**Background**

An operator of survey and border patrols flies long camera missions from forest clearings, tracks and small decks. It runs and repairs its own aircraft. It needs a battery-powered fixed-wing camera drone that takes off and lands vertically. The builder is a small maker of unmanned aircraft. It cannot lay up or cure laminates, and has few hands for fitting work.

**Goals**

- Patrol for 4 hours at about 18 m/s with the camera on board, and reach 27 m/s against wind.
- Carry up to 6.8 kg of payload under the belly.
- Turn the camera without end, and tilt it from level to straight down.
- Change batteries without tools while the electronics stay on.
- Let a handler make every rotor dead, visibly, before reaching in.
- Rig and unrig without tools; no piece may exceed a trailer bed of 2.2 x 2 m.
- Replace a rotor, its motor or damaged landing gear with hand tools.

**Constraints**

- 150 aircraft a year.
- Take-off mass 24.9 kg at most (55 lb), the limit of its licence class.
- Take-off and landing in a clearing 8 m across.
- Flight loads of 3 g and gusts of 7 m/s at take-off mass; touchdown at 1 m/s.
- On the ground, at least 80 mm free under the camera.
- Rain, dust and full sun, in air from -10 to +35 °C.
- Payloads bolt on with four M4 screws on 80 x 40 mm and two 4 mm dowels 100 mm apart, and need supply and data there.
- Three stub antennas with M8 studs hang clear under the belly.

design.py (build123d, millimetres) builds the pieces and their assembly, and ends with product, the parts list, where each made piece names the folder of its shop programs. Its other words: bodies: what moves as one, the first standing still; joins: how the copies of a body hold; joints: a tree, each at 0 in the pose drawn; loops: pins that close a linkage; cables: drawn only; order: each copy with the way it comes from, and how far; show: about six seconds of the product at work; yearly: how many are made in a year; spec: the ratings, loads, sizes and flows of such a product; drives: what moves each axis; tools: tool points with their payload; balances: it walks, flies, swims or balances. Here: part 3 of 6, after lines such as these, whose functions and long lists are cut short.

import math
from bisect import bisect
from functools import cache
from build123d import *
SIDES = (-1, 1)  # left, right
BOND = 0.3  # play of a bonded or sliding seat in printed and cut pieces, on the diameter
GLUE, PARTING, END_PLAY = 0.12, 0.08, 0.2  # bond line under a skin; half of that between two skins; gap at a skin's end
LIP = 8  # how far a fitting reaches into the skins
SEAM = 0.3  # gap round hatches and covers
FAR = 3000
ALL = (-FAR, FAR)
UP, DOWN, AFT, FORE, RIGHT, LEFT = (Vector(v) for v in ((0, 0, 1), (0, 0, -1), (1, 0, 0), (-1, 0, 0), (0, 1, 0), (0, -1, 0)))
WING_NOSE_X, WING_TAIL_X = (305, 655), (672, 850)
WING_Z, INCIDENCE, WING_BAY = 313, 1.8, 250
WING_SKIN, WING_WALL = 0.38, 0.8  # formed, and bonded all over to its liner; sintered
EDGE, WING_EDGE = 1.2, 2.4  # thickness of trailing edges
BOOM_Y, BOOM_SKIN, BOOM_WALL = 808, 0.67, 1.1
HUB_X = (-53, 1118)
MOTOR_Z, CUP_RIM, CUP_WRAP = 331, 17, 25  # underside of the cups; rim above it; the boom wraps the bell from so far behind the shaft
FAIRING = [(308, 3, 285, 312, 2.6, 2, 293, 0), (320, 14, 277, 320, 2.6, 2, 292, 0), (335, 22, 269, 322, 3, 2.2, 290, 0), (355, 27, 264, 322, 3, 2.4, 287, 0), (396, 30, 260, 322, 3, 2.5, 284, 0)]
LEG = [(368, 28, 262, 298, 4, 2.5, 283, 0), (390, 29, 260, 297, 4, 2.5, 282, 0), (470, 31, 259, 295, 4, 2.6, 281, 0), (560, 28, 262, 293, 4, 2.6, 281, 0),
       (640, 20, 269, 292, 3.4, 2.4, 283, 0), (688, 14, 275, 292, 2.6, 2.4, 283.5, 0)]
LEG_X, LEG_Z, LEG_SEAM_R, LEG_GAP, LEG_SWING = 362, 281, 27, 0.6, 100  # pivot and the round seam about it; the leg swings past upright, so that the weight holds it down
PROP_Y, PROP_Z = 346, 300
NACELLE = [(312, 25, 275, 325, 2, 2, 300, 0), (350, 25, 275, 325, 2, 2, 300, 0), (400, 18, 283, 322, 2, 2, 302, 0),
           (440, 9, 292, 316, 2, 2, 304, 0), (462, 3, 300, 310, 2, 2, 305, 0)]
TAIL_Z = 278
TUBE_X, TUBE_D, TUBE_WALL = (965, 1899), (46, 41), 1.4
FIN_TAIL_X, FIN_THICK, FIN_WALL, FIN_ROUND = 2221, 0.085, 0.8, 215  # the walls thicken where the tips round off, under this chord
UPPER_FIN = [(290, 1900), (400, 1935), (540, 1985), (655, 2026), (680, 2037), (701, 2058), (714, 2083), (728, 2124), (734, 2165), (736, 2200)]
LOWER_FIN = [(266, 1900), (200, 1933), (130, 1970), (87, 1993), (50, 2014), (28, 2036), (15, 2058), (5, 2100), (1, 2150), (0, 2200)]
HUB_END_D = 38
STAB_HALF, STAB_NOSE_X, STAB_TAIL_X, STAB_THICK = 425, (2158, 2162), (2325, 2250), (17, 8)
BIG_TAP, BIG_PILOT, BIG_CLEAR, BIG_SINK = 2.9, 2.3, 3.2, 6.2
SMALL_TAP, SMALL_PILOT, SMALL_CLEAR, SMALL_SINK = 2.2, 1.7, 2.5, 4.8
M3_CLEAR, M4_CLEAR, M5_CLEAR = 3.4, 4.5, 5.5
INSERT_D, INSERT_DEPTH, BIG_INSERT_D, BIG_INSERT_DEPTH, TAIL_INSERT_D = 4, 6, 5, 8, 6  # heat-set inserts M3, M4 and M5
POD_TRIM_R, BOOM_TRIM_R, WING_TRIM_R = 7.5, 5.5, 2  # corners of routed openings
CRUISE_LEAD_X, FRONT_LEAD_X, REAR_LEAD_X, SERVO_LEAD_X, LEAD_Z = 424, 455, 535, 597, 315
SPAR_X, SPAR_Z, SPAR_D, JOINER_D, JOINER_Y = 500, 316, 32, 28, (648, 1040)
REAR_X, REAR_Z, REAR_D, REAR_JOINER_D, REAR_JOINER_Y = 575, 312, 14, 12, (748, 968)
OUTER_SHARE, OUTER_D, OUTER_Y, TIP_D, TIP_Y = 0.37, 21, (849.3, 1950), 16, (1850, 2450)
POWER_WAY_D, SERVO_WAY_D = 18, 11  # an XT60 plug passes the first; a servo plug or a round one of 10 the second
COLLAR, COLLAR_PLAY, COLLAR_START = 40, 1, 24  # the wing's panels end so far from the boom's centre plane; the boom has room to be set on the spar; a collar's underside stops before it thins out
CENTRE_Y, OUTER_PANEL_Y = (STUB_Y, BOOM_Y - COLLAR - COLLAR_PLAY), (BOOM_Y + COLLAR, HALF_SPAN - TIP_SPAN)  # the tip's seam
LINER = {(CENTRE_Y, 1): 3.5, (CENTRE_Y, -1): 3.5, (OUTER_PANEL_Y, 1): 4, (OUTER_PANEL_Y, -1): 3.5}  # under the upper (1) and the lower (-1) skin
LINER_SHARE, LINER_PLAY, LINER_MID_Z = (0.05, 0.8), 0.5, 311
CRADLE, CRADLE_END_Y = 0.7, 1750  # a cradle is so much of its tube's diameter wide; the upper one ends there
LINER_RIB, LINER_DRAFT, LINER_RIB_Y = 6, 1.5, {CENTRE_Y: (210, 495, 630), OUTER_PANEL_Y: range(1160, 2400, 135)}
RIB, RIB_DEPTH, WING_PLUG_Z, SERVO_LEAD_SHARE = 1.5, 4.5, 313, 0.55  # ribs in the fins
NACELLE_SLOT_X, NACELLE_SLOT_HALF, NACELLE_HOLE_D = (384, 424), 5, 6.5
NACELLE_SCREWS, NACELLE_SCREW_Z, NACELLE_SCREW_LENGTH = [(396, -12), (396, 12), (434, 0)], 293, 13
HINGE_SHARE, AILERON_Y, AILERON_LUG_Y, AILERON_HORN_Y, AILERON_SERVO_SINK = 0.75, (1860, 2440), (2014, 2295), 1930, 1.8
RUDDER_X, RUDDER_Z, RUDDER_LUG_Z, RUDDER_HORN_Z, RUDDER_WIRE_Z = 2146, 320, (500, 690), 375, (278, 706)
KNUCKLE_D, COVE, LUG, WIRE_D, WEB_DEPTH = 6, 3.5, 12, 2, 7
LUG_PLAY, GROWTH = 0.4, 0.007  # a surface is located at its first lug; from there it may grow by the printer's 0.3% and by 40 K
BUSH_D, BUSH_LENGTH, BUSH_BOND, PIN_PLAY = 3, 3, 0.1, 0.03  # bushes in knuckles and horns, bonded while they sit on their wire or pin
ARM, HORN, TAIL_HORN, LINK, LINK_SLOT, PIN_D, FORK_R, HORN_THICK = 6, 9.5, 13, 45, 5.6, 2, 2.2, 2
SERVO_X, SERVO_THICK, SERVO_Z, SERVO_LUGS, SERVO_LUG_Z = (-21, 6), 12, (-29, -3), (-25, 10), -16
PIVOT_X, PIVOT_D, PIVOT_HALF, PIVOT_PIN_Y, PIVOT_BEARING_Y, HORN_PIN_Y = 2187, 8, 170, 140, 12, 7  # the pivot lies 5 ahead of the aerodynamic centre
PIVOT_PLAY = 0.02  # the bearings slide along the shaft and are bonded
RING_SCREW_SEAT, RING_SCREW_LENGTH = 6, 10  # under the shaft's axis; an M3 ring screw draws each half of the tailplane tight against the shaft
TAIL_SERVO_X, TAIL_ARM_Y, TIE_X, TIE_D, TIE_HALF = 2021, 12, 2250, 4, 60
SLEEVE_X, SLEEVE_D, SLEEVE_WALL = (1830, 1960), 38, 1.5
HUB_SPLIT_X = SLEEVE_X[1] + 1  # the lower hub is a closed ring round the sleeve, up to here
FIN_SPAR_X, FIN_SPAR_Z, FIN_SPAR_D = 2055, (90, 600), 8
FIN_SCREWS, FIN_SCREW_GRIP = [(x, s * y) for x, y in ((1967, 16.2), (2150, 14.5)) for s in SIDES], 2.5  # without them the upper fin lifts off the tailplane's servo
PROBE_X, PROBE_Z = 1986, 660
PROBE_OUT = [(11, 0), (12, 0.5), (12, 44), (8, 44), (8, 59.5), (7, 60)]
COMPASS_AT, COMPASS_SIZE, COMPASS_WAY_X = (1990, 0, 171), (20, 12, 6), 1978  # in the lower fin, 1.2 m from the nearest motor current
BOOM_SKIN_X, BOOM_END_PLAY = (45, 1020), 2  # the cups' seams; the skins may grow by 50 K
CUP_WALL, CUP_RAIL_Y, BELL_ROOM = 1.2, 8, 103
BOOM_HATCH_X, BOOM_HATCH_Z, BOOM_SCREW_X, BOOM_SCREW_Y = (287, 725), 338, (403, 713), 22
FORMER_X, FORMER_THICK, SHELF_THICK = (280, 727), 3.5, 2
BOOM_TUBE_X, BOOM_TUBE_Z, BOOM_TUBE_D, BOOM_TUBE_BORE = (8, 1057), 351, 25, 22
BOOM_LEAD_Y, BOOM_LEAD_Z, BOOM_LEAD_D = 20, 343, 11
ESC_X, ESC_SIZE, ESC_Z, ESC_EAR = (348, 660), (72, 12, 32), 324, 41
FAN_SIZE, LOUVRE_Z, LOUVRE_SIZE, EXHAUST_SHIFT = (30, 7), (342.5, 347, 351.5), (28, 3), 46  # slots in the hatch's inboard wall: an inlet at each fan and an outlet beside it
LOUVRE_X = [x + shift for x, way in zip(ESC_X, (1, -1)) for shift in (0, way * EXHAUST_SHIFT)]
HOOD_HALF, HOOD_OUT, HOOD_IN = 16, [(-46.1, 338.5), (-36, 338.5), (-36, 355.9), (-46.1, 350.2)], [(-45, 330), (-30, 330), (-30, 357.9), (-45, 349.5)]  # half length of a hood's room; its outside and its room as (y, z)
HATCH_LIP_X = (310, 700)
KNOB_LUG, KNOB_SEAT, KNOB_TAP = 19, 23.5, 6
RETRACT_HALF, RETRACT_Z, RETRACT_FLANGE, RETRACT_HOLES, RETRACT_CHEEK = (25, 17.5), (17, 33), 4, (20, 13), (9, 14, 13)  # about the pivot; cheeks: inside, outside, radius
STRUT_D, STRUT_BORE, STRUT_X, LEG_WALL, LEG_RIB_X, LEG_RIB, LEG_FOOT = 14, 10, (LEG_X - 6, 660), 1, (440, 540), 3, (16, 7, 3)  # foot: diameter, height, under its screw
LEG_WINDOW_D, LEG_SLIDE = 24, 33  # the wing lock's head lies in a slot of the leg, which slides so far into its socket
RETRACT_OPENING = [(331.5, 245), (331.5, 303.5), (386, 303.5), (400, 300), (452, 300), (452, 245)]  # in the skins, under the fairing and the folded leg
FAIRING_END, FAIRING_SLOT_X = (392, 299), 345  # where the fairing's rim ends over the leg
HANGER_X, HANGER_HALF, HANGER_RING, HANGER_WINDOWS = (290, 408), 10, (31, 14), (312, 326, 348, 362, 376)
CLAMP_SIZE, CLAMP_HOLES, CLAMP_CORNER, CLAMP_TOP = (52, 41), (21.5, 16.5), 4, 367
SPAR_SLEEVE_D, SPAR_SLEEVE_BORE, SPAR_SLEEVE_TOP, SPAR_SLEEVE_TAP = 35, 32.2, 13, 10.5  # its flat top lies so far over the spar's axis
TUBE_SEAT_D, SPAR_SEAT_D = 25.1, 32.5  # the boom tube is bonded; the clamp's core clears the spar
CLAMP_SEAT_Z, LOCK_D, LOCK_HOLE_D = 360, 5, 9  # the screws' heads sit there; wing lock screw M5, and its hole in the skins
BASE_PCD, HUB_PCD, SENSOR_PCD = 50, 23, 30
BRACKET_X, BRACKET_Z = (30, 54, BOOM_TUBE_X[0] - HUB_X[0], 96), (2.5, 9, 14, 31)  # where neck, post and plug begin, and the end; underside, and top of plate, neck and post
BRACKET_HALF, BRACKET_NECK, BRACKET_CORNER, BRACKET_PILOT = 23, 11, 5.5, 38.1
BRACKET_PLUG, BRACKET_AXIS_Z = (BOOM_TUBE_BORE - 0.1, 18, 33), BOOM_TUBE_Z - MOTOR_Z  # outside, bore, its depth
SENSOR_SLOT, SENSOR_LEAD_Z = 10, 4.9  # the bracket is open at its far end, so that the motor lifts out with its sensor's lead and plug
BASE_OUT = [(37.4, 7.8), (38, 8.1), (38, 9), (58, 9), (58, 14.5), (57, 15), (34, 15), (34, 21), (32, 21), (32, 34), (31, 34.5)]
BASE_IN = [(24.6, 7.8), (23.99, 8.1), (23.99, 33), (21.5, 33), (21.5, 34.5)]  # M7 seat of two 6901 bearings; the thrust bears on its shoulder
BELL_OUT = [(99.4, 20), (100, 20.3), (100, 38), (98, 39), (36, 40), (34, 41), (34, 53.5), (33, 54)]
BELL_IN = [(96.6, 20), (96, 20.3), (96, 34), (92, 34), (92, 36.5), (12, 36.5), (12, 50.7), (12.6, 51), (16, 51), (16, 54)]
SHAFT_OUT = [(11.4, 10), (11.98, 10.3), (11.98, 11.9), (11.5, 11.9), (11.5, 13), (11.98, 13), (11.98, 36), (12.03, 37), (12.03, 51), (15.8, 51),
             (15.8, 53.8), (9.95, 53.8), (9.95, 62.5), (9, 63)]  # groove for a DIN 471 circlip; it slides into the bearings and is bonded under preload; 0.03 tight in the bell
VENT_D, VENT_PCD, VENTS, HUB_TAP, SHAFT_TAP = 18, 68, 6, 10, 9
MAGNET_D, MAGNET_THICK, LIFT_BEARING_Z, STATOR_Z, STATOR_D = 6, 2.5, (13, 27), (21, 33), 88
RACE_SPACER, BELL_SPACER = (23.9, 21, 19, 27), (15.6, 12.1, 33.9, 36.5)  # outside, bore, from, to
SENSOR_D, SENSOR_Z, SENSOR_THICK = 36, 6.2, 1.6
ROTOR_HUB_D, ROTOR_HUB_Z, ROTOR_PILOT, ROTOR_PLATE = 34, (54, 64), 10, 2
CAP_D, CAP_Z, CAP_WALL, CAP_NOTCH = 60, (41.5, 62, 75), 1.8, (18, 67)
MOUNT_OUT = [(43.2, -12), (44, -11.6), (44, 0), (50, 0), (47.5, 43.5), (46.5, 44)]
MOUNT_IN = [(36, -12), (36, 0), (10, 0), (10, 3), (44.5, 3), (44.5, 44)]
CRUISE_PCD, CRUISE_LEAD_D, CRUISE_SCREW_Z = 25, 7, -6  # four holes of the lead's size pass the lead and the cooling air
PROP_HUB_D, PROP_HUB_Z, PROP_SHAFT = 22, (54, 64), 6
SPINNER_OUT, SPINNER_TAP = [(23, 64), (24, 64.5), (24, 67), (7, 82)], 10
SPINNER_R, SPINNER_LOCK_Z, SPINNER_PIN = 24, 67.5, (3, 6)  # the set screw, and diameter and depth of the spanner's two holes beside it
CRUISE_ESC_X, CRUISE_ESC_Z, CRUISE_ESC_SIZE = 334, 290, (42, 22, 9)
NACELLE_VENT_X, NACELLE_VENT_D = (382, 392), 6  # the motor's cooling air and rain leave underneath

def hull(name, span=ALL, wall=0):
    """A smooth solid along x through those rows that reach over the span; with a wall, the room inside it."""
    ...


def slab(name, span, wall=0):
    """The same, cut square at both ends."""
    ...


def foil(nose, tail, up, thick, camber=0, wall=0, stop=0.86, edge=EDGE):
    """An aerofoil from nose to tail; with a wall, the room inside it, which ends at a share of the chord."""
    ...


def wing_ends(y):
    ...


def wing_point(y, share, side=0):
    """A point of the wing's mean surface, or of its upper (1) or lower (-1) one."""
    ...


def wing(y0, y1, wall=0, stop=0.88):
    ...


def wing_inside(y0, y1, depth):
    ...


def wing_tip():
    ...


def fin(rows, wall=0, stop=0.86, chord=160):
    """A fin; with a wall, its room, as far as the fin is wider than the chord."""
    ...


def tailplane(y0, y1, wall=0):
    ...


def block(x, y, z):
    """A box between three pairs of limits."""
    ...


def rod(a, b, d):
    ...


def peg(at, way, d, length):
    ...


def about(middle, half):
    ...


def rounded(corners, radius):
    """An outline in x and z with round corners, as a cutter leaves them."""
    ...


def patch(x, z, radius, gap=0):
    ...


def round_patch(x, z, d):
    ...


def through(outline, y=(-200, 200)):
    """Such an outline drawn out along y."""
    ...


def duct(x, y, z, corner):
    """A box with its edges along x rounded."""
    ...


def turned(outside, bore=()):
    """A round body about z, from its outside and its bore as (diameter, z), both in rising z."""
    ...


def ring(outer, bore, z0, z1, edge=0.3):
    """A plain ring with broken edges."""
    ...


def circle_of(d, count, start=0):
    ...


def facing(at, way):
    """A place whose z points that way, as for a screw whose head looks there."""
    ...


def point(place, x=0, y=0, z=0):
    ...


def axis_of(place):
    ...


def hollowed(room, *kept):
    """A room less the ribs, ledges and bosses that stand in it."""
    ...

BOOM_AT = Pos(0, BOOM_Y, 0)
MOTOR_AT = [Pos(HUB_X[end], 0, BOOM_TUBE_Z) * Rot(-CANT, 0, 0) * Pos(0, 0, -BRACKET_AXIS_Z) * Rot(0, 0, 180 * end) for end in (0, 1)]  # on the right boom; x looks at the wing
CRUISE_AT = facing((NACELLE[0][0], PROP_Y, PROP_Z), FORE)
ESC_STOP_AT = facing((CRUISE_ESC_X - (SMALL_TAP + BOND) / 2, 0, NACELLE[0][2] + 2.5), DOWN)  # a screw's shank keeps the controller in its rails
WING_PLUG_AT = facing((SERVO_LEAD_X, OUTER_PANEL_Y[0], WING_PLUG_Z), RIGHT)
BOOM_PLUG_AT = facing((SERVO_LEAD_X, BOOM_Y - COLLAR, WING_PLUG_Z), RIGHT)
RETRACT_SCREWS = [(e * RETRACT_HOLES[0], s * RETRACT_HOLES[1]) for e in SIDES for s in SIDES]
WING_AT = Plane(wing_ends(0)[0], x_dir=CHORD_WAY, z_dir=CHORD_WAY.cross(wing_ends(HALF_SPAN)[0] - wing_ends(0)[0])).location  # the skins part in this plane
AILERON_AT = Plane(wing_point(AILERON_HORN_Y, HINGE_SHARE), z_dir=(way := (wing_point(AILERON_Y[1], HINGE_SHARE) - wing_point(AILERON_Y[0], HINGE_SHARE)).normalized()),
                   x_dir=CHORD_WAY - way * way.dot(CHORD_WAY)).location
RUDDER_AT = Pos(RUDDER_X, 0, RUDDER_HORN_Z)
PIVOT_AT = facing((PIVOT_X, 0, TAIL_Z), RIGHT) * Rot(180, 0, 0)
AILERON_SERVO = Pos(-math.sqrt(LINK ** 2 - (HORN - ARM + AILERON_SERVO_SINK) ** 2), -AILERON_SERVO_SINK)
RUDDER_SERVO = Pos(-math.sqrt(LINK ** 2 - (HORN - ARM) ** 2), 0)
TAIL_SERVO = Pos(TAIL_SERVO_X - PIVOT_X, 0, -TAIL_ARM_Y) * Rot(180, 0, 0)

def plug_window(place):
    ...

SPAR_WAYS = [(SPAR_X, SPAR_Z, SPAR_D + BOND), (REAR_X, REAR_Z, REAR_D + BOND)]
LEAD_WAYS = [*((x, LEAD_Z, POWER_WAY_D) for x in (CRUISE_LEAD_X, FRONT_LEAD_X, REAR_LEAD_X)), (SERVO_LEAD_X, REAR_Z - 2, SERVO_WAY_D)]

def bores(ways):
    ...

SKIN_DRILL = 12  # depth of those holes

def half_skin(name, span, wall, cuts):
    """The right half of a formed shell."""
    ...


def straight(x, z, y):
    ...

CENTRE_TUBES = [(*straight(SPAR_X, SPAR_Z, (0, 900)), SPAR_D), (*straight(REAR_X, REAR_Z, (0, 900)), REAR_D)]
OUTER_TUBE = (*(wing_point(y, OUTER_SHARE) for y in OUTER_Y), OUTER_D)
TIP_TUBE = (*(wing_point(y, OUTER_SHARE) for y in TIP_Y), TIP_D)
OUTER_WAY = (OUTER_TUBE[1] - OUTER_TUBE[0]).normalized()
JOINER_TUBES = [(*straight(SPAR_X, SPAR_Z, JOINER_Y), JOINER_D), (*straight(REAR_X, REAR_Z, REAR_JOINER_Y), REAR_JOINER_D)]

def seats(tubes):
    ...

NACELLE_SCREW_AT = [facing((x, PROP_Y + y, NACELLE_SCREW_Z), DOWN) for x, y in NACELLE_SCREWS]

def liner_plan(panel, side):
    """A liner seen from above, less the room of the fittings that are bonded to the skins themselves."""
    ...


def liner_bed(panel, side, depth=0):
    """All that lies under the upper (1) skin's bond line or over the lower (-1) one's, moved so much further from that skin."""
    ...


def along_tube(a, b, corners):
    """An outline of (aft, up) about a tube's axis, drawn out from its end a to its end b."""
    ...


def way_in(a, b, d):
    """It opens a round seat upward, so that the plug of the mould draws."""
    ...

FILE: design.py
@cache
def liner_room(panel, side):
    """What a liner leaves free. Its cradles tie the spars to the skins; the lower one's ribs reach the upper one."""
    centre, lean = panel == CENTRE_Y, 30 * math.tan(math.radians(LINER_DRAFT))
    tubes = CENTRE_TUBES[:1] if centre else [JOINER_TUBES[0], (OUTER_TUBE[0], OUTER_TUBE[1] + OUTER_WAY, OUTER_D), (TIP_TUBE[0], TIP_TUBE[1] + OUTER_WAY, TIP_D)]
    kept = [along_tube(a + inset, b - inset, [(-half, 0), (half, 0), (half + lean, side * 30), (-half - lean, side * 30)])
            for a, b, d in tubes for half, inset in [(CRADLE * d / 2, (b - a).normalized())]]
    if side < 0:
        tubes = tubes + ([*CENTRE_TUBES[1:], *((*straight(x, z, (0, PROP_Y if x == CRUISE_LEAD_X else BOOM_Y)), d) for x, z, d in LEAD_WAYS)] if centre else [(*AILERON_LEAD[2:4], SERVO_WAY_D)])
        for y in LINER_RIB_Y[panel]:
            section = [(0, y + e * (LINER_RIB / 2 - up * lean), LINER_MID_Z + up * 30) for e, up in ((-1, -1), (1, -1), (1, 1), (-1, 1))]
            kept.append((Solid.extrude(Face(Wire.make_polygon(section)), AFT * FAR) & liner_bed(panel, 1, LINER[panel, 1] + GLUE)) - [way_in(*tube) for tube in tubes])
    with BuildPart() as room:
        add(liner_bed(panel, side, LINER[panel, side]))
        for solid in kept:
            add(solid, mode=Mode.SUBTRACT)
        for seat in seats(tubes):
            add(seat)
    return room.part


@cache
def liner(panel, side):
    with BuildPart() as foam:
        add(liner_bed(panel, side))
        add(liner_plan(panel, side), mode=Mode.INTERSECT)
        add(liner_room(panel, side), mode=Mode.SUBTRACT)
    return foam.part


def make_upper_centre_liner():
    return liner(CENTRE_Y, 1)


def make_lower_centre_liner():
    return liner(CENTRE_Y, -1)


def make_upper_outer_liner():
    return liner(OUTER_PANEL_Y, 1)


def make_lower_outer_liner():
    return liner(OUTER_PANEL_Y, -1)


NACELLE_SLOT_AT = WING_AT * Pos(-WING_NOSE_X[0], PROP_Y) * Rot(-90, 0, 0)


def skin_span(panel, play=END_PLAY):
    return panel[0] + play, panel[1] - play


def wing_openings(panel, side):
    """What the router cuts from an upper (1) or lower (-1) skin, as places and outlines."""
    if panel == CENTRE_Y:
        outlines = [patch(NACELLE_SLOT_X, about(0, NACELLE_SLOT_HALF), 2 * WING_TRIM_R), *(round_patch(x, y, NACELLE_HOLE_D) for x, y in NACELLE_SCREWS)]
        return [(NACELLE_SLOT_AT, outline) for outline in outlines if side < 0]
    return [(AILERON_AT, patch((-COVE, 80), AILERON_BAY, WING_TRIM_R)),
            *[(AILERON_AT * AILERON_SERVO, servo_outline()), (AILERON_AT, patch((-LINK, 4), about(0, LINK_SLOT / 2), WING_TRIM_R))] * (side < 0)]


@cache
def wing_skin(panel, side):
    """Its origin lies in the plane in which the skins part."""
    y0, y1 = panel
    with BuildPart() as shell:
        add(wing(y0 - 1, y1 + 1))
        add(wing_inside(y0 - 2, y1 + 2, WING_SKIN), mode=Mode.SUBTRACT)
        for place, outline in wing_openings(panel, side):
            add(place * through(outline), mode=Mode.SUBTRACT)
    with BuildPart() as skin:
        add(WING_AT.inverse() * shell.part)
        add(block(ALL, skin_span(panel), (side * PARTING, side * FAR)), mode=Mode.INTERSECT)
    return skin.part


def make_upper_centre_skin():
    return wing_skin(CENTRE_Y, 1)


def make_lower_centre_skin():
    return wing_skin(CENTRE_Y, -1)


def make_upper_outer_skin():
    return wing_skin(OUTER_PANEL_Y, 1)


def make_lower_outer_skin():
    return wing_skin(OUTER_PANEL_Y, -1)


@cache
def make_wing_tip():
    y = OUTER_PANEL_Y[1]
    rooms = [foil(nose + AFT * setback, tail, UP, thick - setback / 8, camber, 1.7, 0.8, WING_EDGE) for at, setback in ((y - LIP - 1, 3), (y + 25, 24)) for nose, tail, thick, camber in [wing_ends(at)]]
    with BuildPart() as tip:
        add(wing_inside(y - LIP, y, WING_SKIN + GLUE) & block((0, wing_point(y, 0.85).X), ALL, ALL))
        add(wing_tip())
        add(Solid.make_loft(rooms, True), mode=Mode.SUBTRACT)
    return tip.part


def hinge_bay(place, z, front):
    """All that lies behind a plane along a hinge."""
    return place * block((front, FAR), about(0, 60), z)


def slack(z, stations):
    """End play of a surface at that place along its hinge."""
    return round(LUG_PLAY + GROWTH * abs(z - stations[0]), 1)


def hinge_lugs(place, stations, notch=False):
    """The lugs, or the notches that a surface has for them."""
    play = LUG_PLAY * notch
    return [place * (rod((0, 0, low), (0, 0, high), KNUCKLE_D + 2 * play) + block((-COVE - 1, 0), about(0, KNUCKLE_D / 2 + play), (low, high)))
            for low, high in (about(z, LUG / 2 + slack(z, stations) * notch) for z in stations)]

def bush_places(z, stations, wire_end):
    """Where the bushes begin: beside each end block and lug that carries the wire."""
    return [z[0], *(v - LUG / 2 - slack(v, stations) - BUSH_LENGTH for v in stations), *[z[1] - BUSH_LENGTH] * (z[1] < wire_end)]


def control_surface(outer, room, place, z, stations, horn_root, wire_end):
    """Cuts an aileron or a rudder from its wing or fin: knuckle, hollow, horn and notches for the lugs. Between short lands the wire lies in an open slot, so that the powder comes out."""
    lands = [about(v, half) for v, half in ((z[0], 8), (0, 4), *((v, LUG / 2 + 8) for v in stations), (z[1], 8))]
    slots = [place * block((-COVE, 0), about(0, (BUSH_D + BUSH_BOND) / 2), (a[1], b[0])) for a, b in zip(lands, lands[1:]) if b[0] <= wire_end]
    ribs = [place * block(ALL, ALL, about(v, half)) - place * peg((14, 0, -FAR), UP, 5, 2 * FAR) for v, half in ((z[0], 3), (0, 4), *((v, LUG / 2 + 3) for v in stations), (z[1], 3))]
    with BuildPart() as surface:
        add(outer)
        add(hinge_bay(place, z, 0) + place * rod((0, 0, z[0]), (0, 0, z[1]), KNUCKLE_D), mode=Mode.INTERSECT)
        add(hollowed(room & hinge_bay(place, ALL, KNUCKLE_D / 2 + 1.5), *ribs), mode=Mode.SUBTRACT)
        add(place * block((-COVE, FORK_R + 1), (HORN - FORK_R - 1.2, FAR), about(0, LINK_SLOT / 2)), mode=Mode.SUBTRACT)  # room for the clevis
        with BuildSketch(Plane(place)):
            with Locations((0, HORN)):
                Circle(FORK_R + 0.6)
            Polygon((0.5, 2), (22, 2), (22, horn_root), (1, HORN + FORK_R + 0.4), (-1, HORN), align=None)
            with Locations((0, HORN)):
                Circle((BUSH_D + BUSH_BOND) / 2, mode=Mode.SUBTRACT)
        extrude(amount=HORN_THICK / 2, both=True)
        add(hinge_lugs(place, stations, notch=True), mode=Mode.SUBTRACT)
        add(place * rod((0, 0, -FAR), (0, 0, wire_end), BUSH_D + BUSH_BOND), mode=Mode.SUBTRACT)
        add(slots, mode=Mode.SUBTRACT)
    return surface.part


def servo_outline(gap=0):
    return patch((SERVO_LUGS[0] - 5, SERVO_LUGS[1] + 5), (SERVO_Z[0] - 3, 6), WING_TRIM_R, gap)


def servo_window(servo, gap=0):
    return servo * through(servo_outline(gap), (1, 40))


def servo_bosses(servo, y):
    return [servo * rod((x, y[0], SERVO_LUG_Z), (x, y[1], SERVO_LUG_Z), 7) for x in SERVO_LUGS]


def servo_pilots(servo):
    return [servo * peg((x, 0, SERVO_LUG_Z), LEFT, SMALL_PILOT, 7) for x in SERVO_LUGS]


def link_slot(place):
    return place * (block((-LINK + 1, -COVE - 2.5), (0.5, 40), about(0, LINK_SLOT / 2)) + block((-COVE - 3, -COVE + 0.1), (4, 40), about(0, LINK_SLOT / 2)))


def servo_cover(outer, room, place, servo):
    """The piece of skin over a servo; its two posts bear on the servo's lugs."""
    with BuildPart() as cover:
        add(outer)
        add(servo_window(place * servo, SEAM), mode=Mode.INTERSECT)
        add(hollowed(room, *servo_bosses(place * servo, (0, 30))), mode=Mode.SUBTRACT)
        add([place * servo * facing((x, 3.5, SERVO_LUG_Z), RIGHT) * turned([(SMALL_CLEAR, -4), (SMALL_CLEAR, 0), (SMALL_SINK, 0), (SMALL_SINK, 20)]) for x in SERVO_LUGS]
            + [link_slot(place)], mode=Mode.SUBTRACT)
    return cover.part


def along_hinge(y):
    return (y - AILERON_HORN_Y) / axis_of(AILERON_AT).Y


AILERON_Z = tuple(along_hinge(y) for y in AILERON_Y)
AILERON_LUGS = [along_hinge(y + 4) for y in AILERON_LUG_Y]
AILERON_BAY = tuple(z + e * slack(z, AILERON_LUGS) for z, e in zip(AILERON_Z, SIDES))
AILERON_WIRE = (AILERON_BAY[0] - LUG, AILERON_BAY[1] + LUG)
AILERON_LEAD = [point(WING_PLUG_AT, z=10), point(WING_PLUG_AT, z=60), *(wing_point(y, SERVO_LEAD_SHARE) for y in (930, AILERON_Y[0])), point(AILERON_AT * AILERON_SERVO, -8, 0, SERVO_Z[0])]


@cache
def make_nacelle():
    mouth, (length, width, height) = NACELLE[0][0], CRUISE_ESC_SIZE
    back, span = Pos(0, -PROP_Y, 0), about(PROP_Y, 30)
    rails = [block((CRUISE_ESC_X, CRUISE_ESC_X + length + 2), (s * (width / 2 - 3), s * 30), about(CRUISE_ESC_Z, height / 2 + 2)) for s in SIDES]
    with BuildPart() as nacelle:
        add(hull("nacelle"))
        add(hollowed(slab("nacelle", (mouth + 14, NACELLE_SLOT_X[1]), 2), *rails, ESC_STOP_AT * peg((0, 0, 5), DOWN, 9, 15),
                     *(back * place * peg((0, 0, 15), DOWN, BIG_SINK + 2.4, 25) for place in NACELLE_SCREW_AT)), mode=Mode.SUBTRACT)
        add([back * wing(*span), block((NACELLE_SLOT_X[0] - 15, FAR), ALL, (WING_Z, FAR))], mode=Mode.SUBTRACT)
        add(back * CRUISE_AT * turned([(40, -15), (40, -12.5), (MOUNT_OUT[2][0] + BOND, -12.5), (MOUNT_OUT[2][0] + BOND, 1)]), mode=Mode.SUBTRACT)
        add(block((mouth + 13, CRUISE_ESC_X + length), about(0, (width + BOND) / 2), about(CRUISE_ESC_Z, (height + BOND) / 2)), mode=Mode.SUBTRACT)
        add([back * place * countersink(3, 4) for place in CRUISE_SCREW_AT], mode=Mode.SUBTRACT)
        add([back * place * turned([(BIG_CLEAR, -10), (BIG_CLEAR, 0), (BIG_SINK, 0), (BIG_SINK, 15)]) for place in NACELLE_SCREW_AT], mode=Mode.SUBTRACT)
        add([ESC_STOP_AT * turned([(SMALL_PILOT, -height - 1), (SMALL_PILOT, 0), (SMALL_SINK, 0), (SMALL_SINK, 6)]), *(peg((x, 0, CRUISE_ESC_Z - 2), DOWN, NACELLE_VENT_D, 15) for x in NACELLE_VENT_X)], mode=Mode.SUBTRACT)
    return nacelle.part


def countersink(d, depth):
    """Seat of an ISO 10642 screw whose head is flush with z = 0."""
    head, clear = 2.24 * d, {3: M3_CLEAR, 4: M4_CLEAR}[d]
    return turned([(clear, -depth), (clear, (clear - head) / 2), (head + 6, 3)])


CRUISE_SCREW_AT = [facing((NACELLE[0][0] - CRUISE_SCREW_Z, PROP_Y, PROP_Z + s * (NACELLE[0][1] - 0.4)), UP * s) for s in SIDES]


def wire_hole(place, z):
    return place * rod((0, 0, z[0]), (0, 0, z[1]), WIRE_D + BOND)


def aileron_lining():
    return wing_inside(AILERON_Y[0] - 20, AILERON_Y[1] + 20, WING_SKIN + GLUE)


def hinge_web(end):
    """Closes the wing in front of half the aileron, and carries the hinge wire in a lug and an end block."""
    middle = sum(AILERON_WIRE) / 2 + SEAM * (2 * end - 1)
    with BuildPart() as web:
        add(aileron_lining())
        add(AILERON_AT * block((-COVE - WEB_DEPTH, 8), about(0, 30), (AILERON_WIRE[end], middle)), mode=Mode.INTERSECT)
        add(hinge_bay(AILERON_AT, AILERON_BAY, -COVE), mode=Mode.SUBTRACT)
        add(hinge_lugs(AILERON_AT, AILERON_LUGS)[end])
        add([link_slot(AILERON_AT), wire_hole(AILERON_AT, ALL)], mode=Mode.SUBTRACT)
    return web.part


@cache
def make_inner_web():
    return hinge_web(0)


@cache
def make_outer_web():
    return hinge_web(1)


@cache
def make_servo_seat():
    """Bonded under the upper skin; the servo's lugs bear on its two ends."""
    servo = AILERON_AT * AILERON_SERVO
    with BuildPart() as seat:
        add(aileron_lining())
        add(servo * block((SERVO_LUGS[0] - 4, SERVO_LUGS[1] + 4), (-30, -1), about(SERVO_LUG_Z, 8)), mode=Mode.INTERSECT)
        add([servo * block((SERVO_X[0] - 0.3, SERVO_X[1] + 0.3), (-SERVO_THICK / 2 - 0.2, 0), ALL), *servo_pilots(servo)], mode=Mode.SUBTRACT)
    return seat.part


@cache
def make_aileron():
    span = (AILERON_Y[0] - 10, AILERON_Y[1] + 10)
    return control_surface(wing(*span), wing(*span, WING_WALL, 0.9), AILERON_AT, AILERON_Z, AILERON_LUGS, 4, AILERON_WIRE[1])


@cache
def make_aileron_servo_cover():
    span = about(AILERON_HORN_Y, 60)
    return servo_cover(wing(*span), wing(*span, WING_WALL), AILERON_AT, AILERON_SERVO)


def make_motor_mount():
    with BuildPart() as mount:
        add(turned(MOUNT_OUT, MOUNT_IN))
        add([peg((x, y, -1), UP, d, 5) for d, start in ((M3_CLEAR, 45), (CRUISE_LEAD_D, 0)) for x, y in circle_of(CRUISE_PCD, 4, start)], mode=Mode.SUBTRACT)
        add(rod((-30, 0, CRUISE_SCREW_Z), (30, 0, CRUISE_SCREW_Z), 3), mode=Mode.SUBTRACT)  # tapped M3
    return mount.part


def make_spinner():
    """The propeller's nut, tightened with a pin spanner and locked by a set screw."""
    z, (pin, depth) = SPINNER_OUT[0][1], SPINNER_PIN
    with BuildPart() as spinner:
        with BuildSketch(Plane.XZ):
            with BuildLine():
                corners = [(d / 2, v) for d, v in SPINNER_OUT]
                Polyline((0, corners[-1][1]), (0, z), *corners[:3])
                RadiusArc(corners[2], corners[3], -SPINNER_R)
                Line(corners[3], (0, corners[-1][1]))
            make_face()
        revolve(axis=Axis.Z)
        add(turned([(PROP_SHAFT, z), (PROP_SHAFT, z + SPINNER_TAP - 2), (5, z + SPINNER_TAP - 2), (5, z + SPINNER_TAP + 1)]), mode=Mode.SUBTRACT)  # tapped M6
        add([facing((s * SPINNER_OUT[1][0] / 2, 0, SPINNER_LOCK_Z), AFT * s) * turned([(0.1, -depth), (pin, 0.3 * pin - depth), (pin, 1)]) for s in SIDES], mode=Mode.SUBTRACT)
        add(peg((0, 0, SPINNER_LOCK_Z), RIGHT, 3, 20), mode=Mode.SUBTRACT)  # tapped M3
    return spinner.part


# ---------------------------------------------------------------- booms (the right one, about its own centre plane)
def boom_ways():
    """The tube's seat and the two cable ways."""
    return [peg((-FAR, y, z), AFT, d, 2 * FAR) for y, z, d in ((0, BOOM_TUBE_Z, BOOM_TUBE_D + BOND), *((s * BOOM_LEAD_Y, BOOM_LEAD_Z, BOOM_LEAD_D) for s in SIDES))]


def boom_lining(span):
    return slab("boom", tuple(sorted(span)), BOOM_SKIN + GLUE)


BASE_SCREWS = circle_of(BASE_PCD, 4, 45)


def make_motor_bracket():
    """Carries a lift motor on the boom tube, in which its plug is bonded. 120 N and 10 N m at the hub tilt the rotor 0.3 degrees, of the 1.8 that the blades have."""
    (neck_x, post_x, plug_x, end_x), (low, plate, neck, post), (plug, bore, depth) = BRACKET_X, BRACKET_Z, BRACKET_PLUG
    with BuildPart() as bracket:
        with BuildSketch(Plane.XY.offset(low)) as plan:
            Rectangle(2 * BRACKET_HALF, 2 * BRACKET_HALF)
            Rectangle(plug_x, 2 * BRACKET_NECK, align=(Align.MIN, Align.CENTER))
            fillet(plan.vertices().filter_by(lambda corner: corner.X < neck_x), BRACKET_CORNER)
            Circle(BRACKET_PILOT / 2, mode=Mode.SUBTRACT)
        extrude(amount=plate - low)
        add([block((x, plug_x), about(0, BRACKET_NECK), (low, top)) for x, top in ((neck_x, neck), (post_x, post))])
        add(rod((plug_x, 0, BRACKET_AXIS_Z), (end_x, 0, BRACKET_AXIS_Z), plug))
        add(peg((end_x, 0, BRACKET_AXIS_Z), FORE, bore, depth), mode=Mode.SUBTRACT)
        add([facing((x, y, low), DOWN) * countersink(4, plate) for x, y in BASE_SCREWS], mode=Mode.SUBTRACT)
        add(block((-FAR, 0), about(0, SENSOR_SLOT / 2), ALL), mode=Mode.SUBTRACT)
    return bracket.part


def cup(end):
    """A boom's end: a fairing round the lift motor, bonded under its bracket. The skins slide on its lip."""
    place, way, seam = MOTOR_AT[end], 1 - 2 * end, BOOM_SKIN_X[end]
    inside = [block((-FAR, CUP_WRAP + CUP_WALL), ALL, (CUP_RIM - 2, FAR)), peg((0, 0, BELL_OUT[0][1]), UP, BELL_ROOM + 2 * CUP_WALL, 40),
              *(block((-BRACKET_HALF, BRACKET_X[1]), about(s * CUP_RAIL_Y, 1.5), (-10, BRACKET_Z[0] - GLUE)) for s in SIDES)]
    with BuildPart() as shell:
        add(slab("boom", tuple(sorted((HUB_X[end] - way * 60, seam)))))
        add(boom_lining((seam - way, seam + way * LIP)))
        add(hollowed(slab("boom", tuple(sorted((HUB_X[end] - way * 46, seam - way * 2))), CUP_WALL), *(place * solid for solid in inside)), mode=Mode.SUBTRACT)
        add(slab("boom", tuple(sorted((seam - way * 3, seam + way * (LIP + 1)))), BOOM_SKIN + CUP_WALL), mode=Mode.SUBTRACT)
        add(place * block((-FAR, CUP_WRAP), ALL, (CUP_RIM - 0.5, FAR)), mode=Mode.SUBTRACT)
        add(place * turned([(BELL_ROOM - 4, CUP_RIM - 3), (BELL_ROOM - 4, CUP_RIM + 1), (BELL_ROOM, CUP_RIM + 1), (BELL_ROOM, 60)]), mode=Mode.SUBTRACT)
        add([*(place * peg((x, y, -3), UP, 9.6, 6) for x, y in BASE_SCREWS), place * peg((-30, 0, -1), UP, 3, 5)], mode=Mode.SUBTRACT)  # ways of the screws, drain
    return shell.part


@cache
def make_front_cup():
    return cup(0)


@cache
def make_rear_cup():
    return cup(1)


def boom_hatch_outline(gap=0):
    return patch(BOOM_HATCH_X, (BOOM_HATCH_Z - gap, 395), BOOM_TRIM_R, gap)


BOOM_LEAD_WAYS = [LEAD_WAYS[1], (REAR_LEAD_X + 5, LEAD_Z, POWER_WAY_D)]  # the rear one leaves a web to the sleeve's way
BOOM_WAYS = [(REAR_X, REAR_Z, REAR_D + 0.4), *BOOM_LEAD_WAYS, (SERVO_LEAD_X, WING_PLUG_Z, 20)]
SLEEVE_WAY = [(28, 16.5), (28, -1), (10, -18), (-10, -18), (-28, -1), (-28, 16.5)]  # about the spar: the boom slides over its sleeve
LOCK_HOLE = (Vector(SPAR_X, 0, SPAR_Z - 24), UP, LOCK_HOLE_D)


def boom_openings():
    """What the router cuts from a boom skin."""
    return [boom_hatch_outline(), rounded(RETRACT_OPENING, BOOM_TRIM_R), rounded([(SPAR_X + x, SPAR_Z + z) for x, z in SLEEVE_WAY], BOOM_TRIM_R), *(round_patch(*way) for way in BOOM_WAYS)]


@cache
def make_boom_skin():
    return half_skin("boom", skin_span(BOOM_SKIN_X, BOOM_END_PLAY), BOOM_SKIN, [*map(through, boom_openings()), peg(*LOCK_HOLE, SKIN_DRILL)])


def former(end):
    """It slides on the tube, so that the skins can grow in the sun; the spars locate them."""
    with BuildPart() as plate:
        add(boom_lining((FORMER_X[end], FORMER_X[end] + FORMER_THICK)))
        add([*boom_ways(), duct(ALL, about(0, 20), (314, 333), 8)], mode=Mode.SUBTRACT)
    return plate.part


def make_front_former():
    return former(0)


def make_rear_former():
    return former(1)


def shelf(end):
    """Across the boom, under a motor controller, with the posts of the hatch's screw; it serves either boom."""
    ears, post = [ESC_X[end] + e * ESC_EAR for e in SIDES], BOOM_SCREW_X[end]
    with BuildPart() as plate:
        add(boom_lining((ears[0] - 5, post + 5)))
        add(block(ALL, ALL, (ESC_Z - SHELF_THICK, ESC_Z)), mode=Mode.INTERSECT)
        add([peg((x, s * BOOM_LEAD_Y, ESC_Z), DOWN, 7, 9) for x in ears for s in SIDES] + [rod((post, s * BOOM_SCREW_Y, ESC_Z - 1), (post, s * BOOM_SCREW_Y, BOOM_HATCH_Z), 8) for s in SIDES])
        add([peg((x, s * BOOM_LEAD_Y, ESC_Z), DOWN, BIG_PILOT, 9) for x in ears for s in SIDES] + [peg((post, s * BOOM_SCREW_Y, BOOM_HATCH_Z), DOWN, BIG_PILOT, 11) for s in SIDES], mode=Mode.SUBTRACT)
    return plate.part


def make_front_shelf():
    """It is also the leg's hard point: a web and two rings, bonded on the boom tube, carry the pad to which the retract is screwed."""
    (ring_d, ring_length), seat = HANGER_RING, LEG_Z + RETRACT_Z[1]
    with BuildPart() as plate:
        add(shelf(0))
        add(block(HANGER_X, about(0, HANGER_HALF), (ESC_Z - SHELF_THICK, BOOM_TUBE_Z)))
        add([peg((x, 0, BOOM_TUBE_Z), way, ring_d, ring_length) for x, way in zip(HANGER_X, (AFT, FORE))])
        add([block(about(LEG_X + e * RETRACT_HOLES[0], 6), about(0, RETRACT_HOLES[1] + 5), (seat, ESC_Z - 1)) for e in SIDES])
        add(block(about(LEG_X, RETRACT_HOLES[0]), about(0, HANGER_HALF / 2), (seat, ESC_Z - 1)))
        add([boom_ways()[0], *(rod((x, -HANGER_HALF, ESC_Z + 7), (x, HANGER_HALF, ESC_Z + 7), 10) for x in HANGER_WINDOWS)], mode=Mode.SUBTRACT)
        add([peg((LEG_X + x, y, seat), UP, BIG_INSERT_D, BIG_INSERT_DEPTH + 1) for x, y in RETRACT_SCREWS], mode=Mode.SUBTRACT)
        add([peg((ESC_X[0] + ESC_EAR, s * BOOM_LEAD_Y, ESC_Z), DOWN, BIG_PILOT, 11) for s in SIDES], mode=Mode.SUBTRACT)
    return plate.part


def make_rear_shelf():
    return shelf(1)


def collar(side, *openings):
    """The short length of wing between a panel and the boom's side."""
    back, face = BOOM_AT.inverse(), BOOM_Y + side * COLLAR
    seats = [(SPAR_X, CLAMP_SIZE[0] / 2 + 3), (REAR_X, REAR_D / 2 + 2.5), (SERVO_LEAD_X, 13), *[(BOOM_LEAD_WAYS[1][0], POWER_WAY_D / 2 + 3)] * (side < 0)]
    posts = [block(about(x, half), ALL, ALL) for x, half in seats]
    with BuildPart() as piece:
        add(back * wing(*sorted((BOOM_Y + side * COLLAR_START, face))))
        add(back * hollowed(wing(*sorted((BOOM_Y, face - side * 1.5)), 1.1, 0.86), *posts), mode=Mode.SUBTRACT)
        add(hull("boom", (390, 750)), mode=Mode.SUBTRACT)
        add([*bores(SPAR_WAYS), *openings], mode=Mode.SUBTRACT)
        add(Pos(SPAR_X, 0, SPAR_Z) * through(sleeve_outline(BOND), (-200, CLAMP_SIZE[1] / 2 + 1)), mode=Mode.SUBTRACT)
    return piece.part


@cache
def make_inner_collar():
    return collar(-1, *bores(BOOM_LEAD_WAYS), plug_window(BOOM_AT.inverse() * BOOM_PLUG_AT))


@cache
def make_outer_collar():
    return collar(1, plug_window(BOOM_AT.inverse() * WING_PLUG_AT))


def louvre_hood(x):
    """It keeps rain from three slots; its mouth looks down and is as large as they are together."""
    outside, inside = (Solid.extrude(Face(Wire.make_polygon([(x - half, y, z) for y, z in outline])), AFT * 2 * half)
                       for half, outline in ((HOOD_HALF + BOOM_WALL, HOOD_OUT), (HOOD_HALF, HOOD_IN)))
    return outside - inside


@cache
def make_boom_hatch():
    lips = [block(about(x, 8), (s * 33, s * 35.6), (BOOM_HATCH_Z - 4, BOOM_HATCH_Z + 5)) for x in HATCH_LIP_X for s in SIDES]
    with BuildPart() as hatch:
        add(hull("boom", BOOM_HATCH_X))
        add(hollowed(hull("boom", BOOM_HATCH_X, BOOM_WALL), *(peg((x, BOOM_SCREW_Y, 0), UP, 9.5, FAR) for x in BOOM_SCREW_X),
                     *(block(about(x, 9), (s * 32.5, s * FAR), (0, BOOM_HATCH_Z + 6)) for x in HATCH_LIP_X for s in SIDES)), mode=Mode.SUBTRACT)
        add(through(boom_hatch_outline(SEAM)), mode=Mode.INTERSECT)
        add(lips)
        add([Pos(x, BOOM_SCREW_Y, BOOM_HATCH_Z + 2.5) * turned([(BIG_CLEAR, -4), (BIG_CLEAR, 0), (BIG_SINK + 0.6, 0), (BIG_SINK + 0.6, 50)]) for x in BOOM_SCREW_X], mode=Mode.SUBTRACT)
        with BuildSketch(Plane.XZ):
            with Locations(*[(x, z) for x in LOUVRE_X for z in LOUVRE_Z]):
                SlotOverall(*LOUVRE_SIZE)
        extrude(amount=60, mode=Mode.SUBTRACT)
        add([louvre_hood(x) for x in LOUVRE_X])
    return hatch.part


def make_leg_fairing():
    """It covers the retract, and is held by a knob at each end of the pivot. The trunnion swings through its slot."""
    span, (end_x, end_z) = (FAIRING[0][0], FAIRING[-1][0]), FAIRING_END
    outline = through(round_patch(LEG_X, LEG_Z, 2 * LEG_SEAM_R)) + [block((0, LEG_X), about(0, 200), ALL), block((0, end_x), about(0, 200), (end_z, FAR))]
    with BuildPart() as fairing:
        add(hull("fairing"))
        add(hollowed(hull("fairing", ALL, BOOM_WALL), block((0, span[0] + 9), ALL, ALL), *(peg((LEG_X, s * KNOB_LUG, LEG_Z), RIGHT * s, 11, 30) for s in SIDES)), mode=Mode.SUBTRACT)
        add(outline, mode=Mode.INTERSECT)
        add([hull("boom", span, -END_PLAY), block((FAIRING_SLOT_X, FAR), about(0, RETRACT_CHEEK[0] + 1), ALL)], mode=Mode.SUBTRACT)
        add([facing((LEG_X, s * KNOB_SEAT, LEG_Z), RIGHT * s) * turned([(M3_CLEAR, -7), (M3_CLEAR, 0), (6.6, 0), (6.6, 15)]) for s in SIDES], mode=Mode.SUBTRACT)
    return fairing.part


LEG_FOOT_AT = facing((LEG[-1][0], 0, LEG[-1][6]), AFT)


def make_leg():
    """A shell that is bonded on its carbon strut at the root, at two ribs and at the foot."""
    root = through(round_patch(LEG_X, LEG_Z, 2 * (LEG_SEAM_R + LEG_GAP + LEG_WALL)))
    ribs = [block(about(x, LEG_RIB / 2), ALL, ALL) - [peg((0, s * 17, LEG_Z - 2), AFT, 12, FAR) for s in SIDES] for x in LEG_RIB_X]
    sockets = [rod((a, 0, LEG_Z), (b, 0, LEG_Z), STRUT_D + 4) for a, b in ((LEG_X, LEG_X + LEG_SEAM_R + 15), (STRUT_X[1] - 15, FAR))]
    with BuildPart() as leg:
        add(hull("leg"))
        add(hollowed(hull("leg", ALL, LEG_WALL), root, *ribs, *sockets, block((STRUT_X[1], FAR), ALL, ALL)), mode=Mode.SUBTRACT)
        add(through(round_patch(LEG_X, LEG_Z, 2 * (LEG_SEAM_R + LEG_GAP))), mode=Mode.SUBTRACT)
        add([rod((LEG_X, 0, LEG_Z), (STRUT_X[1], 0, LEG_Z), STRUT_D + BOND), LEG_FOOT_AT * peg((0, 0, 0), DOWN, BIG_PILOT, 12)], mode=Mode.SUBTRACT)
        with BuildSketch(Plane.XY.offset(LEG_Z)):
            with Locations((SPAR_X - LEG_SLIDE / 2, 0)):
                SlotCenterToCenter(LEG_SLIDE, LEG_WINDOW_D)
        extrude(amount=LEG_SEAM_R, mode=Mode.SUBTRACT)
    return leg.part


# The clamp that crosses boom tube and spar: its origin is on the spar's axis
CLAMP_TUBE = BOOM_TUBE_Z - SPAR_Z
CORE_Z, TUBE_CAP_Z = (SPAR_SLEEVE_TOP, CLAMP_TUBE), (CLAMP_TUBE, CLAMP_TOP - SPAR_Z)
CLAMP_SCREWS = [(e * CLAMP_HOLES[0], s * CLAMP_HOLES[1]) for e in SIDES for s in SIDES]


def clamp_block(z, hole):
    with BuildPart() as clamp:
        with BuildSketch(Plane.XY.offset(z[0])):
            RectangleRounded(*CLAMP_SIZE, CLAMP_CORNER)
            with Locations(*CLAMP_SCREWS):
                Circle(hole / 2, mode=Mode.SUBTRACT)
        extrude(amount=z[1] - z[0])
        add([rod((0, -30, 0), (0, 30, 0), SPAR_SEAT_D), rod((-30, 0, CLAMP_TUBE), (30, 0, CLAMP_TUBE), TUBE_SEAT_D)], mode=Mode.SUBTRACT)
    return clamp.part


def sleeve_outline(play=0):
    """A flat top for the core, and flanks that run down to the round under the spar."""
    half, radius, top = CLAMP_SIZE[0] / 2 + play, SPAR_SLEEVE_D / 2 + play, SPAR_SLEEVE_TOP + play
    x, z = radius ** 2 / half, -radius * math.sqrt(1 - (radius / half) ** 2)
    flanks = Wire.make_polygon([(x, 0, z), (half, 0, 0), (half, 0, top), (-half, 0, top), (-half, 0, 0), (-x, 0, z)], close=False)
    return Face(Wire([*flanks.edges(), Edge.make_three_point_arc((-x, 0, z), (0, 0, -radius), (x, 0, z))]))


def make_spar_sleeve():
    with BuildPart() as sleeve:
        add(through(sleeve_outline(), about(0, CLAMP_SIZE[1] / 2)))
        add([*bores([(0, 0, SPAR_SLEEVE_BORE)]), peg((0, 0, 0), DOWN, M5_CLEAR, SPAR_SLEEVE_D)], mode=Mode.SUBTRACT)
        add([Pos(x, y, SPAR_SLEEVE_TOP) * blind_tap(4, 0.7, SPAR_SLEEVE_TAP) for x, y in CLAMP_SCREWS], mode=Mode.SUBTRACT)
    return sleeve.part


def make_clamp_core():
    with BuildPart() as core:
        add(clamp_block(CORE_Z, M4_CLEAR))
        Hole(LOCK_D / 2)  # tapped M5
    return core.part


def make_tube_cap():
    with BuildPart() as cap:
        add(clamp_block(TUBE_CAP_Z, M4_CLEAR))
        add([block(ALL, (s * (CLAMP_HOLES[1] - 4), s * FAR), (CLAMP_SEAT_Z - SPAR_Z, FAR)) for s in SIDES], mode=Mode.SUBTRACT)
    return cap.part


# ---------------------------------------------------------------- lift motor
def blind_tap(d, pitch, depth):
    """A tapped hole from z = 0 down, drilled three pitches deeper."""
    return turned([(d - pitch, -depth - 3 * pitch), (d - pitch, -depth), (d, -depth), (d, 1)])


SENSOR_TAP = 4


def make_motor_base():
    with BuildPart() as base:
        add(turned(BASE_OUT, BASE_IN))
        add([peg((x, y, 0), UP, 4, 20) for x, y in BASE_SCREWS], mode=Mode.SUBTRACT)  # tapped M4
        add([facing((x, y, BASE_IN[0][1]), DOWN) * blind_tap(2, 0.4, SENSOR_TAP) for x, y in circle_of(SENSOR_PCD, 2, 90)], mode=Mode.SUBTRACT)
    return base.part


def make_motor_bell():
    with BuildPart() as bell:
        add(turned(BELL_OUT, BELL_IN))
        with BuildSketch(Plane.XY.offset(BELL_IN[4][1] - 1)):
            with PolarLocations(VENT_PCD / 2, VENTS):
                Circle(VENT_D / 2)
        extrude(amount=8, mode=Mode.SUBTRACT)
        add([Pos(x, y, ROTOR_HUB_Z[0]) * blind_tap(3, 0.5, HUB_TAP) for x, y in circle_of(HUB_PCD, 4, 45)], mode=Mode.SUBTRACT)
    return bell.part


def make_motor_shaft():
    with BuildPart() as shaft:
        add(turned(SHAFT_OUT))
        add([peg((0, 0, SHAFT_OUT[0][1]), UP, MAGNET_D + 0.1, MAGNET_THICK), Pos(0, 0, SHAFT_OUT[-1][1]) * blind_tap(3, 0.5, SHAFT_TAP)], mode=Mode.SUBTRACT)
    return shaft.part


def make_race_spacer():
    return ring(*RACE_SPACER)


def make_bell_spacer():
    return ring(*BELL_SPACER)


def make_sensor_board():
    with BuildPart() as board:
        with BuildSketch():
            Circle(SENSOR_D / 2)
            with Locations(*circle_of(SENSOR_PCD, 2, 90)):
                Circle(2.2 / 2, mode=Mode.SUBTRACT)
        extrude(amount=SENSOR_THICK)
    return board.part


def make_rotor_plate():
    with BuildPart() as plate:
        with BuildSketch():
            Circle(ROTOR_HUB_D / 2 - 1)
            Circle(ROTOR_PILOT / 2, mode=Mode.SUBTRACT)
            with Locations(*circle_of(HUB_PCD, 4, 45)):
                Circle(M3_CLEAR / 2, mode=Mode.SUBTRACT)
        extrude(amount=ROTOR_PLATE)
    return plate.part

def make_rotor_cap():
    low, spring, top = CAP_Z
    with BuildPart() as cap:
        with BuildSketch(Plane.XZ):
            for wall, mode in ((0, Mode.ADD), (CAP_WALL, Mode.SUBTRACT)):
                with Locations((0, spring)):
                    Ellipse(CAP_D / 2 - wall, top - spring - wall, mode=mode)
                    Rectangle(CAP_D - 2 * wall, spring - low, align=(Align.CENTER, Align.MAX), mode=mode)
            with Locations((0, SHAFT_OUT[-1][1])):
                Rectangle(ROTOR_PILOT - 0.4, top - SHAFT_OUT[-1][1] - 1, align=(Align.CENTER, Align.MIN))
            with Locations((M3_CLEAR / 2, 0)):
                Rectangle(CAP_D, 2 * top, align=(Align.MIN, Align.MIN), mode=Mode.INTERSECT)
        revolve(axis=Axis.Z)
        add([duct(ALL, about(0, CAP_NOTCH[0]), (0, CAP_NOTCH[1]), 5) - peg((0, 0, 0), UP, 20, top), Pos(0, 0, top - 0.2) * countersink(3, 3)], mode=Mode.SUBTRACT)
    return cap.part


# ---------------------------------------------------------------- tail
RUDDER_SPAN = (RUDDER_Z - RUDDER_HORN_Z, 400)
RUDDER_LUGS = [z - RUDDER_HORN_Z for z in RUDDER_LUG_Z]
RUDDER_WIRE = tuple(z - RUDDER_HORN_Z for z in RUDDER_WIRE_Z)
HUB_TAPER_X = TAIL_SERVO_X + 20


def tail_hub(wall=0):
    """The tube's continuation between the fins."""
    front = SLEEVE_D + BOND if wall else TUBE_D[1]
    return facing((0, 0, TAIL_Z), AFT) * Rot(0, 0, 20) * turned([(front, TUBE_X[1] - wall), (front, HUB_TAPER_X), (HUB_END_D - 2 * wall, FIN_TAIL_X - 2 - wall), (HUB_END_D - 4 - 2 * wall, FIN_TAIL_X + 0.5 - wall)])


TAIL_SERVO_SCREWS = [point(PIVOT_AT * TAIL_SERVO, x, 0, SERVO_LUG_Z) for x in SERVO_LUGS]


def fin_spar_seat():
    return rod((FIN_SPAR_X, 0, FIN_SPAR_Z[0]), (FIN_SPAR_X, 0, FIN_SPAR_Z[1]), FIN_SPAR_D + BOND)


def hub_half(half, *inside):
    """That part of the hub, with the seats of the tailplane's two 688 bearings."""
    edge = PIVOT_BEARING_Y + 5
    with BuildPart() as shell:
        add(tail_hub())
        add(hollowed(tail_hub(1.5), *inside, *(block(about(x, 4.5), (math.copysign(abs(y) - 4, y), 2 * y), ALL) for x, y in FIN_SCREWS)), mode=Mode.SUBTRACT)
        add([PIVOT_AT * rod((0, 0, s * PIVOT_BEARING_Y), (0, 0, s * (edge + 2.5)), 21) for s in SIDES])
        add(half, mode=Mode.INTERSECT)
        add([PIVOT_AT * turned([(12, -30), (12, -edge), (16.2, -edge), (16.2, edge), (12, edge), (12, 30)]), fin_spar_seat()], mode=Mode.SUBTRACT)
    return shell.part


def make_upper_hub():
    with BuildPart() as hub:
        add(hub_half(block((HUB_SPLIT_X + SEAM, FAR), ALL, (TAIL_Z, FAR))))
        add(block((FIN_SPAR_X + 8, FIN_SPAR_X + 42), about(0, 8.5), ALL), mode=Mode.SUBTRACT)  # way of the leads
        add([peg((x, y, TAIL_Z), UP, INSERT_D, INSERT_DEPTH + 0.5) for x, y in FIN_SCREWS], mode=Mode.SUBTRACT)
    return hub.part


def make_lower_hub():
    with BuildPart() as hub:
        add(hub_half(block(ALL, ALL, ALL) - block((HUB_SPLIT_X, FAR), ALL, (TAIL_Z, FAR)), *(block(about(p.X, 3.5), ALL, (0, TAIL_Z - 1)) for p in TAIL_SERVO_SCREWS)))
        add([*(peg(p, DOWN, SMALL_PILOT, 8) for p in TAIL_SERVO_SCREWS), peg((COMPASS_WAY_X, 0, TAIL_Z), DOWN, 8, 30)], mode=Mode.SUBTRACT)
        add([facing((x, y, TAIL_Z - FIN_SCREW_GRIP), DOWN) * turned([(M3_CLEAR, -4), (M3_CLEAR, 0), (BIG_SINK, 0), (BIG_SINK, 20)]) for x, y in FIN_SCREWS], mode=Mode.SUBTRACT)
    return hub.part


def fin_shell(rows, root, ribs, *inside):
    """A fin that saddles the hub, with open ribs and the spar's posts."""
    frames = Compound([block(ALL, ALL, about(root, 9)), *(block(ALL, ALL, about(z, RIB / 2)) for z in ribs)]) - fin(rows, RIB_DEPTH, 0.68, 185)
    posts = [block(about(FIN_SPAR_X, FIN_SPAR_D / 2 + 2.5), ALL, about(z, 4)) for z in (root + math.copysign(5, root - TAIL_Z), *ribs)]
    with BuildPart() as shell:
        add(fin(rows))
        add(hollowed(fin(rows, FIN_WALL), frames, *posts, *inside), mode=Mode.SUBTRACT)
        add([tail_hub(), fin_spar_seat()], mode=Mode.SUBTRACT)
    return shell.part


def make_upper_fin():
    servo = RUDDER_AT * RUDDER_SERVO
    probe_seat = PROBE_X + PROBE_OUT[2][1]
    with BuildPart() as upper:
        add(fin_shell(UPPER_FIN, TAIL_Z + HUB_END_D / 2, (410, 500, FIN_SPAR_Z[1] - 5), hinge_bay(RUDDER_AT, (RUDDER_SPAN[0] - 8, FAR), -COVE - 1.5), *servo_bosses(servo, (-20, -1)),
                      block(about(RUDDER_X, 3.5), ALL, (0, RUDDER_Z)), servo_window(servo, -6) - fin(UPPER_FIN, 2.8, 0.8, 200)))
        add(facing((probe_seat, 0, PROBE_Z), AFT) * turned([(12, 0), (12, 12), (11, 17)]))
        add(facing((probe_seat, 0, PROBE_Z), AFT) * turned([(12.4, -20), (12.4, 0), (PROBE_OUT[3][0] + BOND, 0), (PROBE_OUT[3][0] + BOND, 22)]), mode=Mode.SUBTRACT)
        add([hinge_bay(RUDDER_AT, (RUDDER_SPAN[0] - slack(RUDDER_SPAN[0], RUDDER_LUGS), FAR), -COVE), servo_window(servo), *servo_pilots(servo)], mode=Mode.SUBTRACT)
        add(hinge_lugs(RUDDER_AT, RUDDER_LUGS))
        add([link_slot(RUDDER_AT), wire_hole(RUDDER_AT, RUDDER_WIRE)], mode=Mode.SUBTRACT)
    return upper.part


def make_lower_fin():
    x, _, z = COMPASS_AT
    return fin_shell(LOWER_FIN, TAIL_Z - HUB_END_D / 2, (FIN_SPAR_Z[0] + 5, z - 1), block(about(x, COMPASS_SIZE[0] / 2), ALL, (z - 2, z)))


def make_rudder():
    return control_surface(fin(UPPER_FIN), fin(UPPER_FIN, FIN_WALL, 0.9, 200), RUDDER_AT, RUDDER_SPAN, RUDDER_LUGS, 4.5, RUDDER_WIRE[1])


def make_rudder_servo_cover():
    return servo_cover(fin(UPPER_FIN), fin(UPPER_FIN, FIN_WALL), RUDDER_AT, RUDDER_SERVO)


@cache
def make_tailplane():
    clear_x, clear_y = FIN_TAIL_X + 6, PIVOT_BEARING_Y + 8.5
    inside = [block((0, clear_x + 2), (-FAR, clear_y + 3), ALL), block(about(TIE_X, 5), (-FAR, 12), ALL), block(about(TIE_X, 5), about(TIE_HALF - 4, 5), ALL),
              *(block(about(PIVOT_X, 7), about(y, 7), ALL) for y in (clear_y + 4, PIVOT_PIN_Y, PIVOT_HALF - 5)), block(about(PIVOT_X, 0.6), (PIVOT_HALF, STAB_HALF - 60), ALL)]
    with BuildPart() as half:
        add(tailplane(0, STAB_HALF))
        add(hollowed(tailplane(-1, STAB_HALF - 3, FIN_WALL), *inside), mode=Mode.SUBTRACT)
        add(block((0, clear_x), (-1, clear_y), ALL), mode=Mode.SUBTRACT)
        add([rod((PIVOT_X, 0, TAIL_Z), (PIVOT_X, PIVOT_HALF + 0.5, TAIL_Z), PIVOT_D + BOND), rod((TIE_X, -1, TAIL_Z), (TIE_X, TIE_HALF + 0.2, TAIL_Z), TIE_D + BOND)], mode=Mode.SUBTRACT)
        add(facing((PIVOT_X, PIVOT_PIN_Y, TAIL_Z - RING_SCREW_SEAT), DOWN) * turned([(3.2, -RING_SCREW_LENGTH - 0.8), (3.2, 0), (6.6, 0), (6.6, 5)]), mode=Mode.SUBTRACT)
    return half.part


def make_tailplane_shaft():
    with BuildPart() as shaft:
        Cylinder((PIVOT_D - PIVOT_PLAY) / 2, 2 * PIVOT_HALF)
        add([rod((0, -5, z), (0, 5, z), d) for z, d in ((-PIVOT_PIN_Y, 3), (HORN_PIN_Y, PIN_D), (PIVOT_PIN_Y, 3))], mode=Mode.SUBTRACT)  # tapped M3 at both ends
    return shaft.part
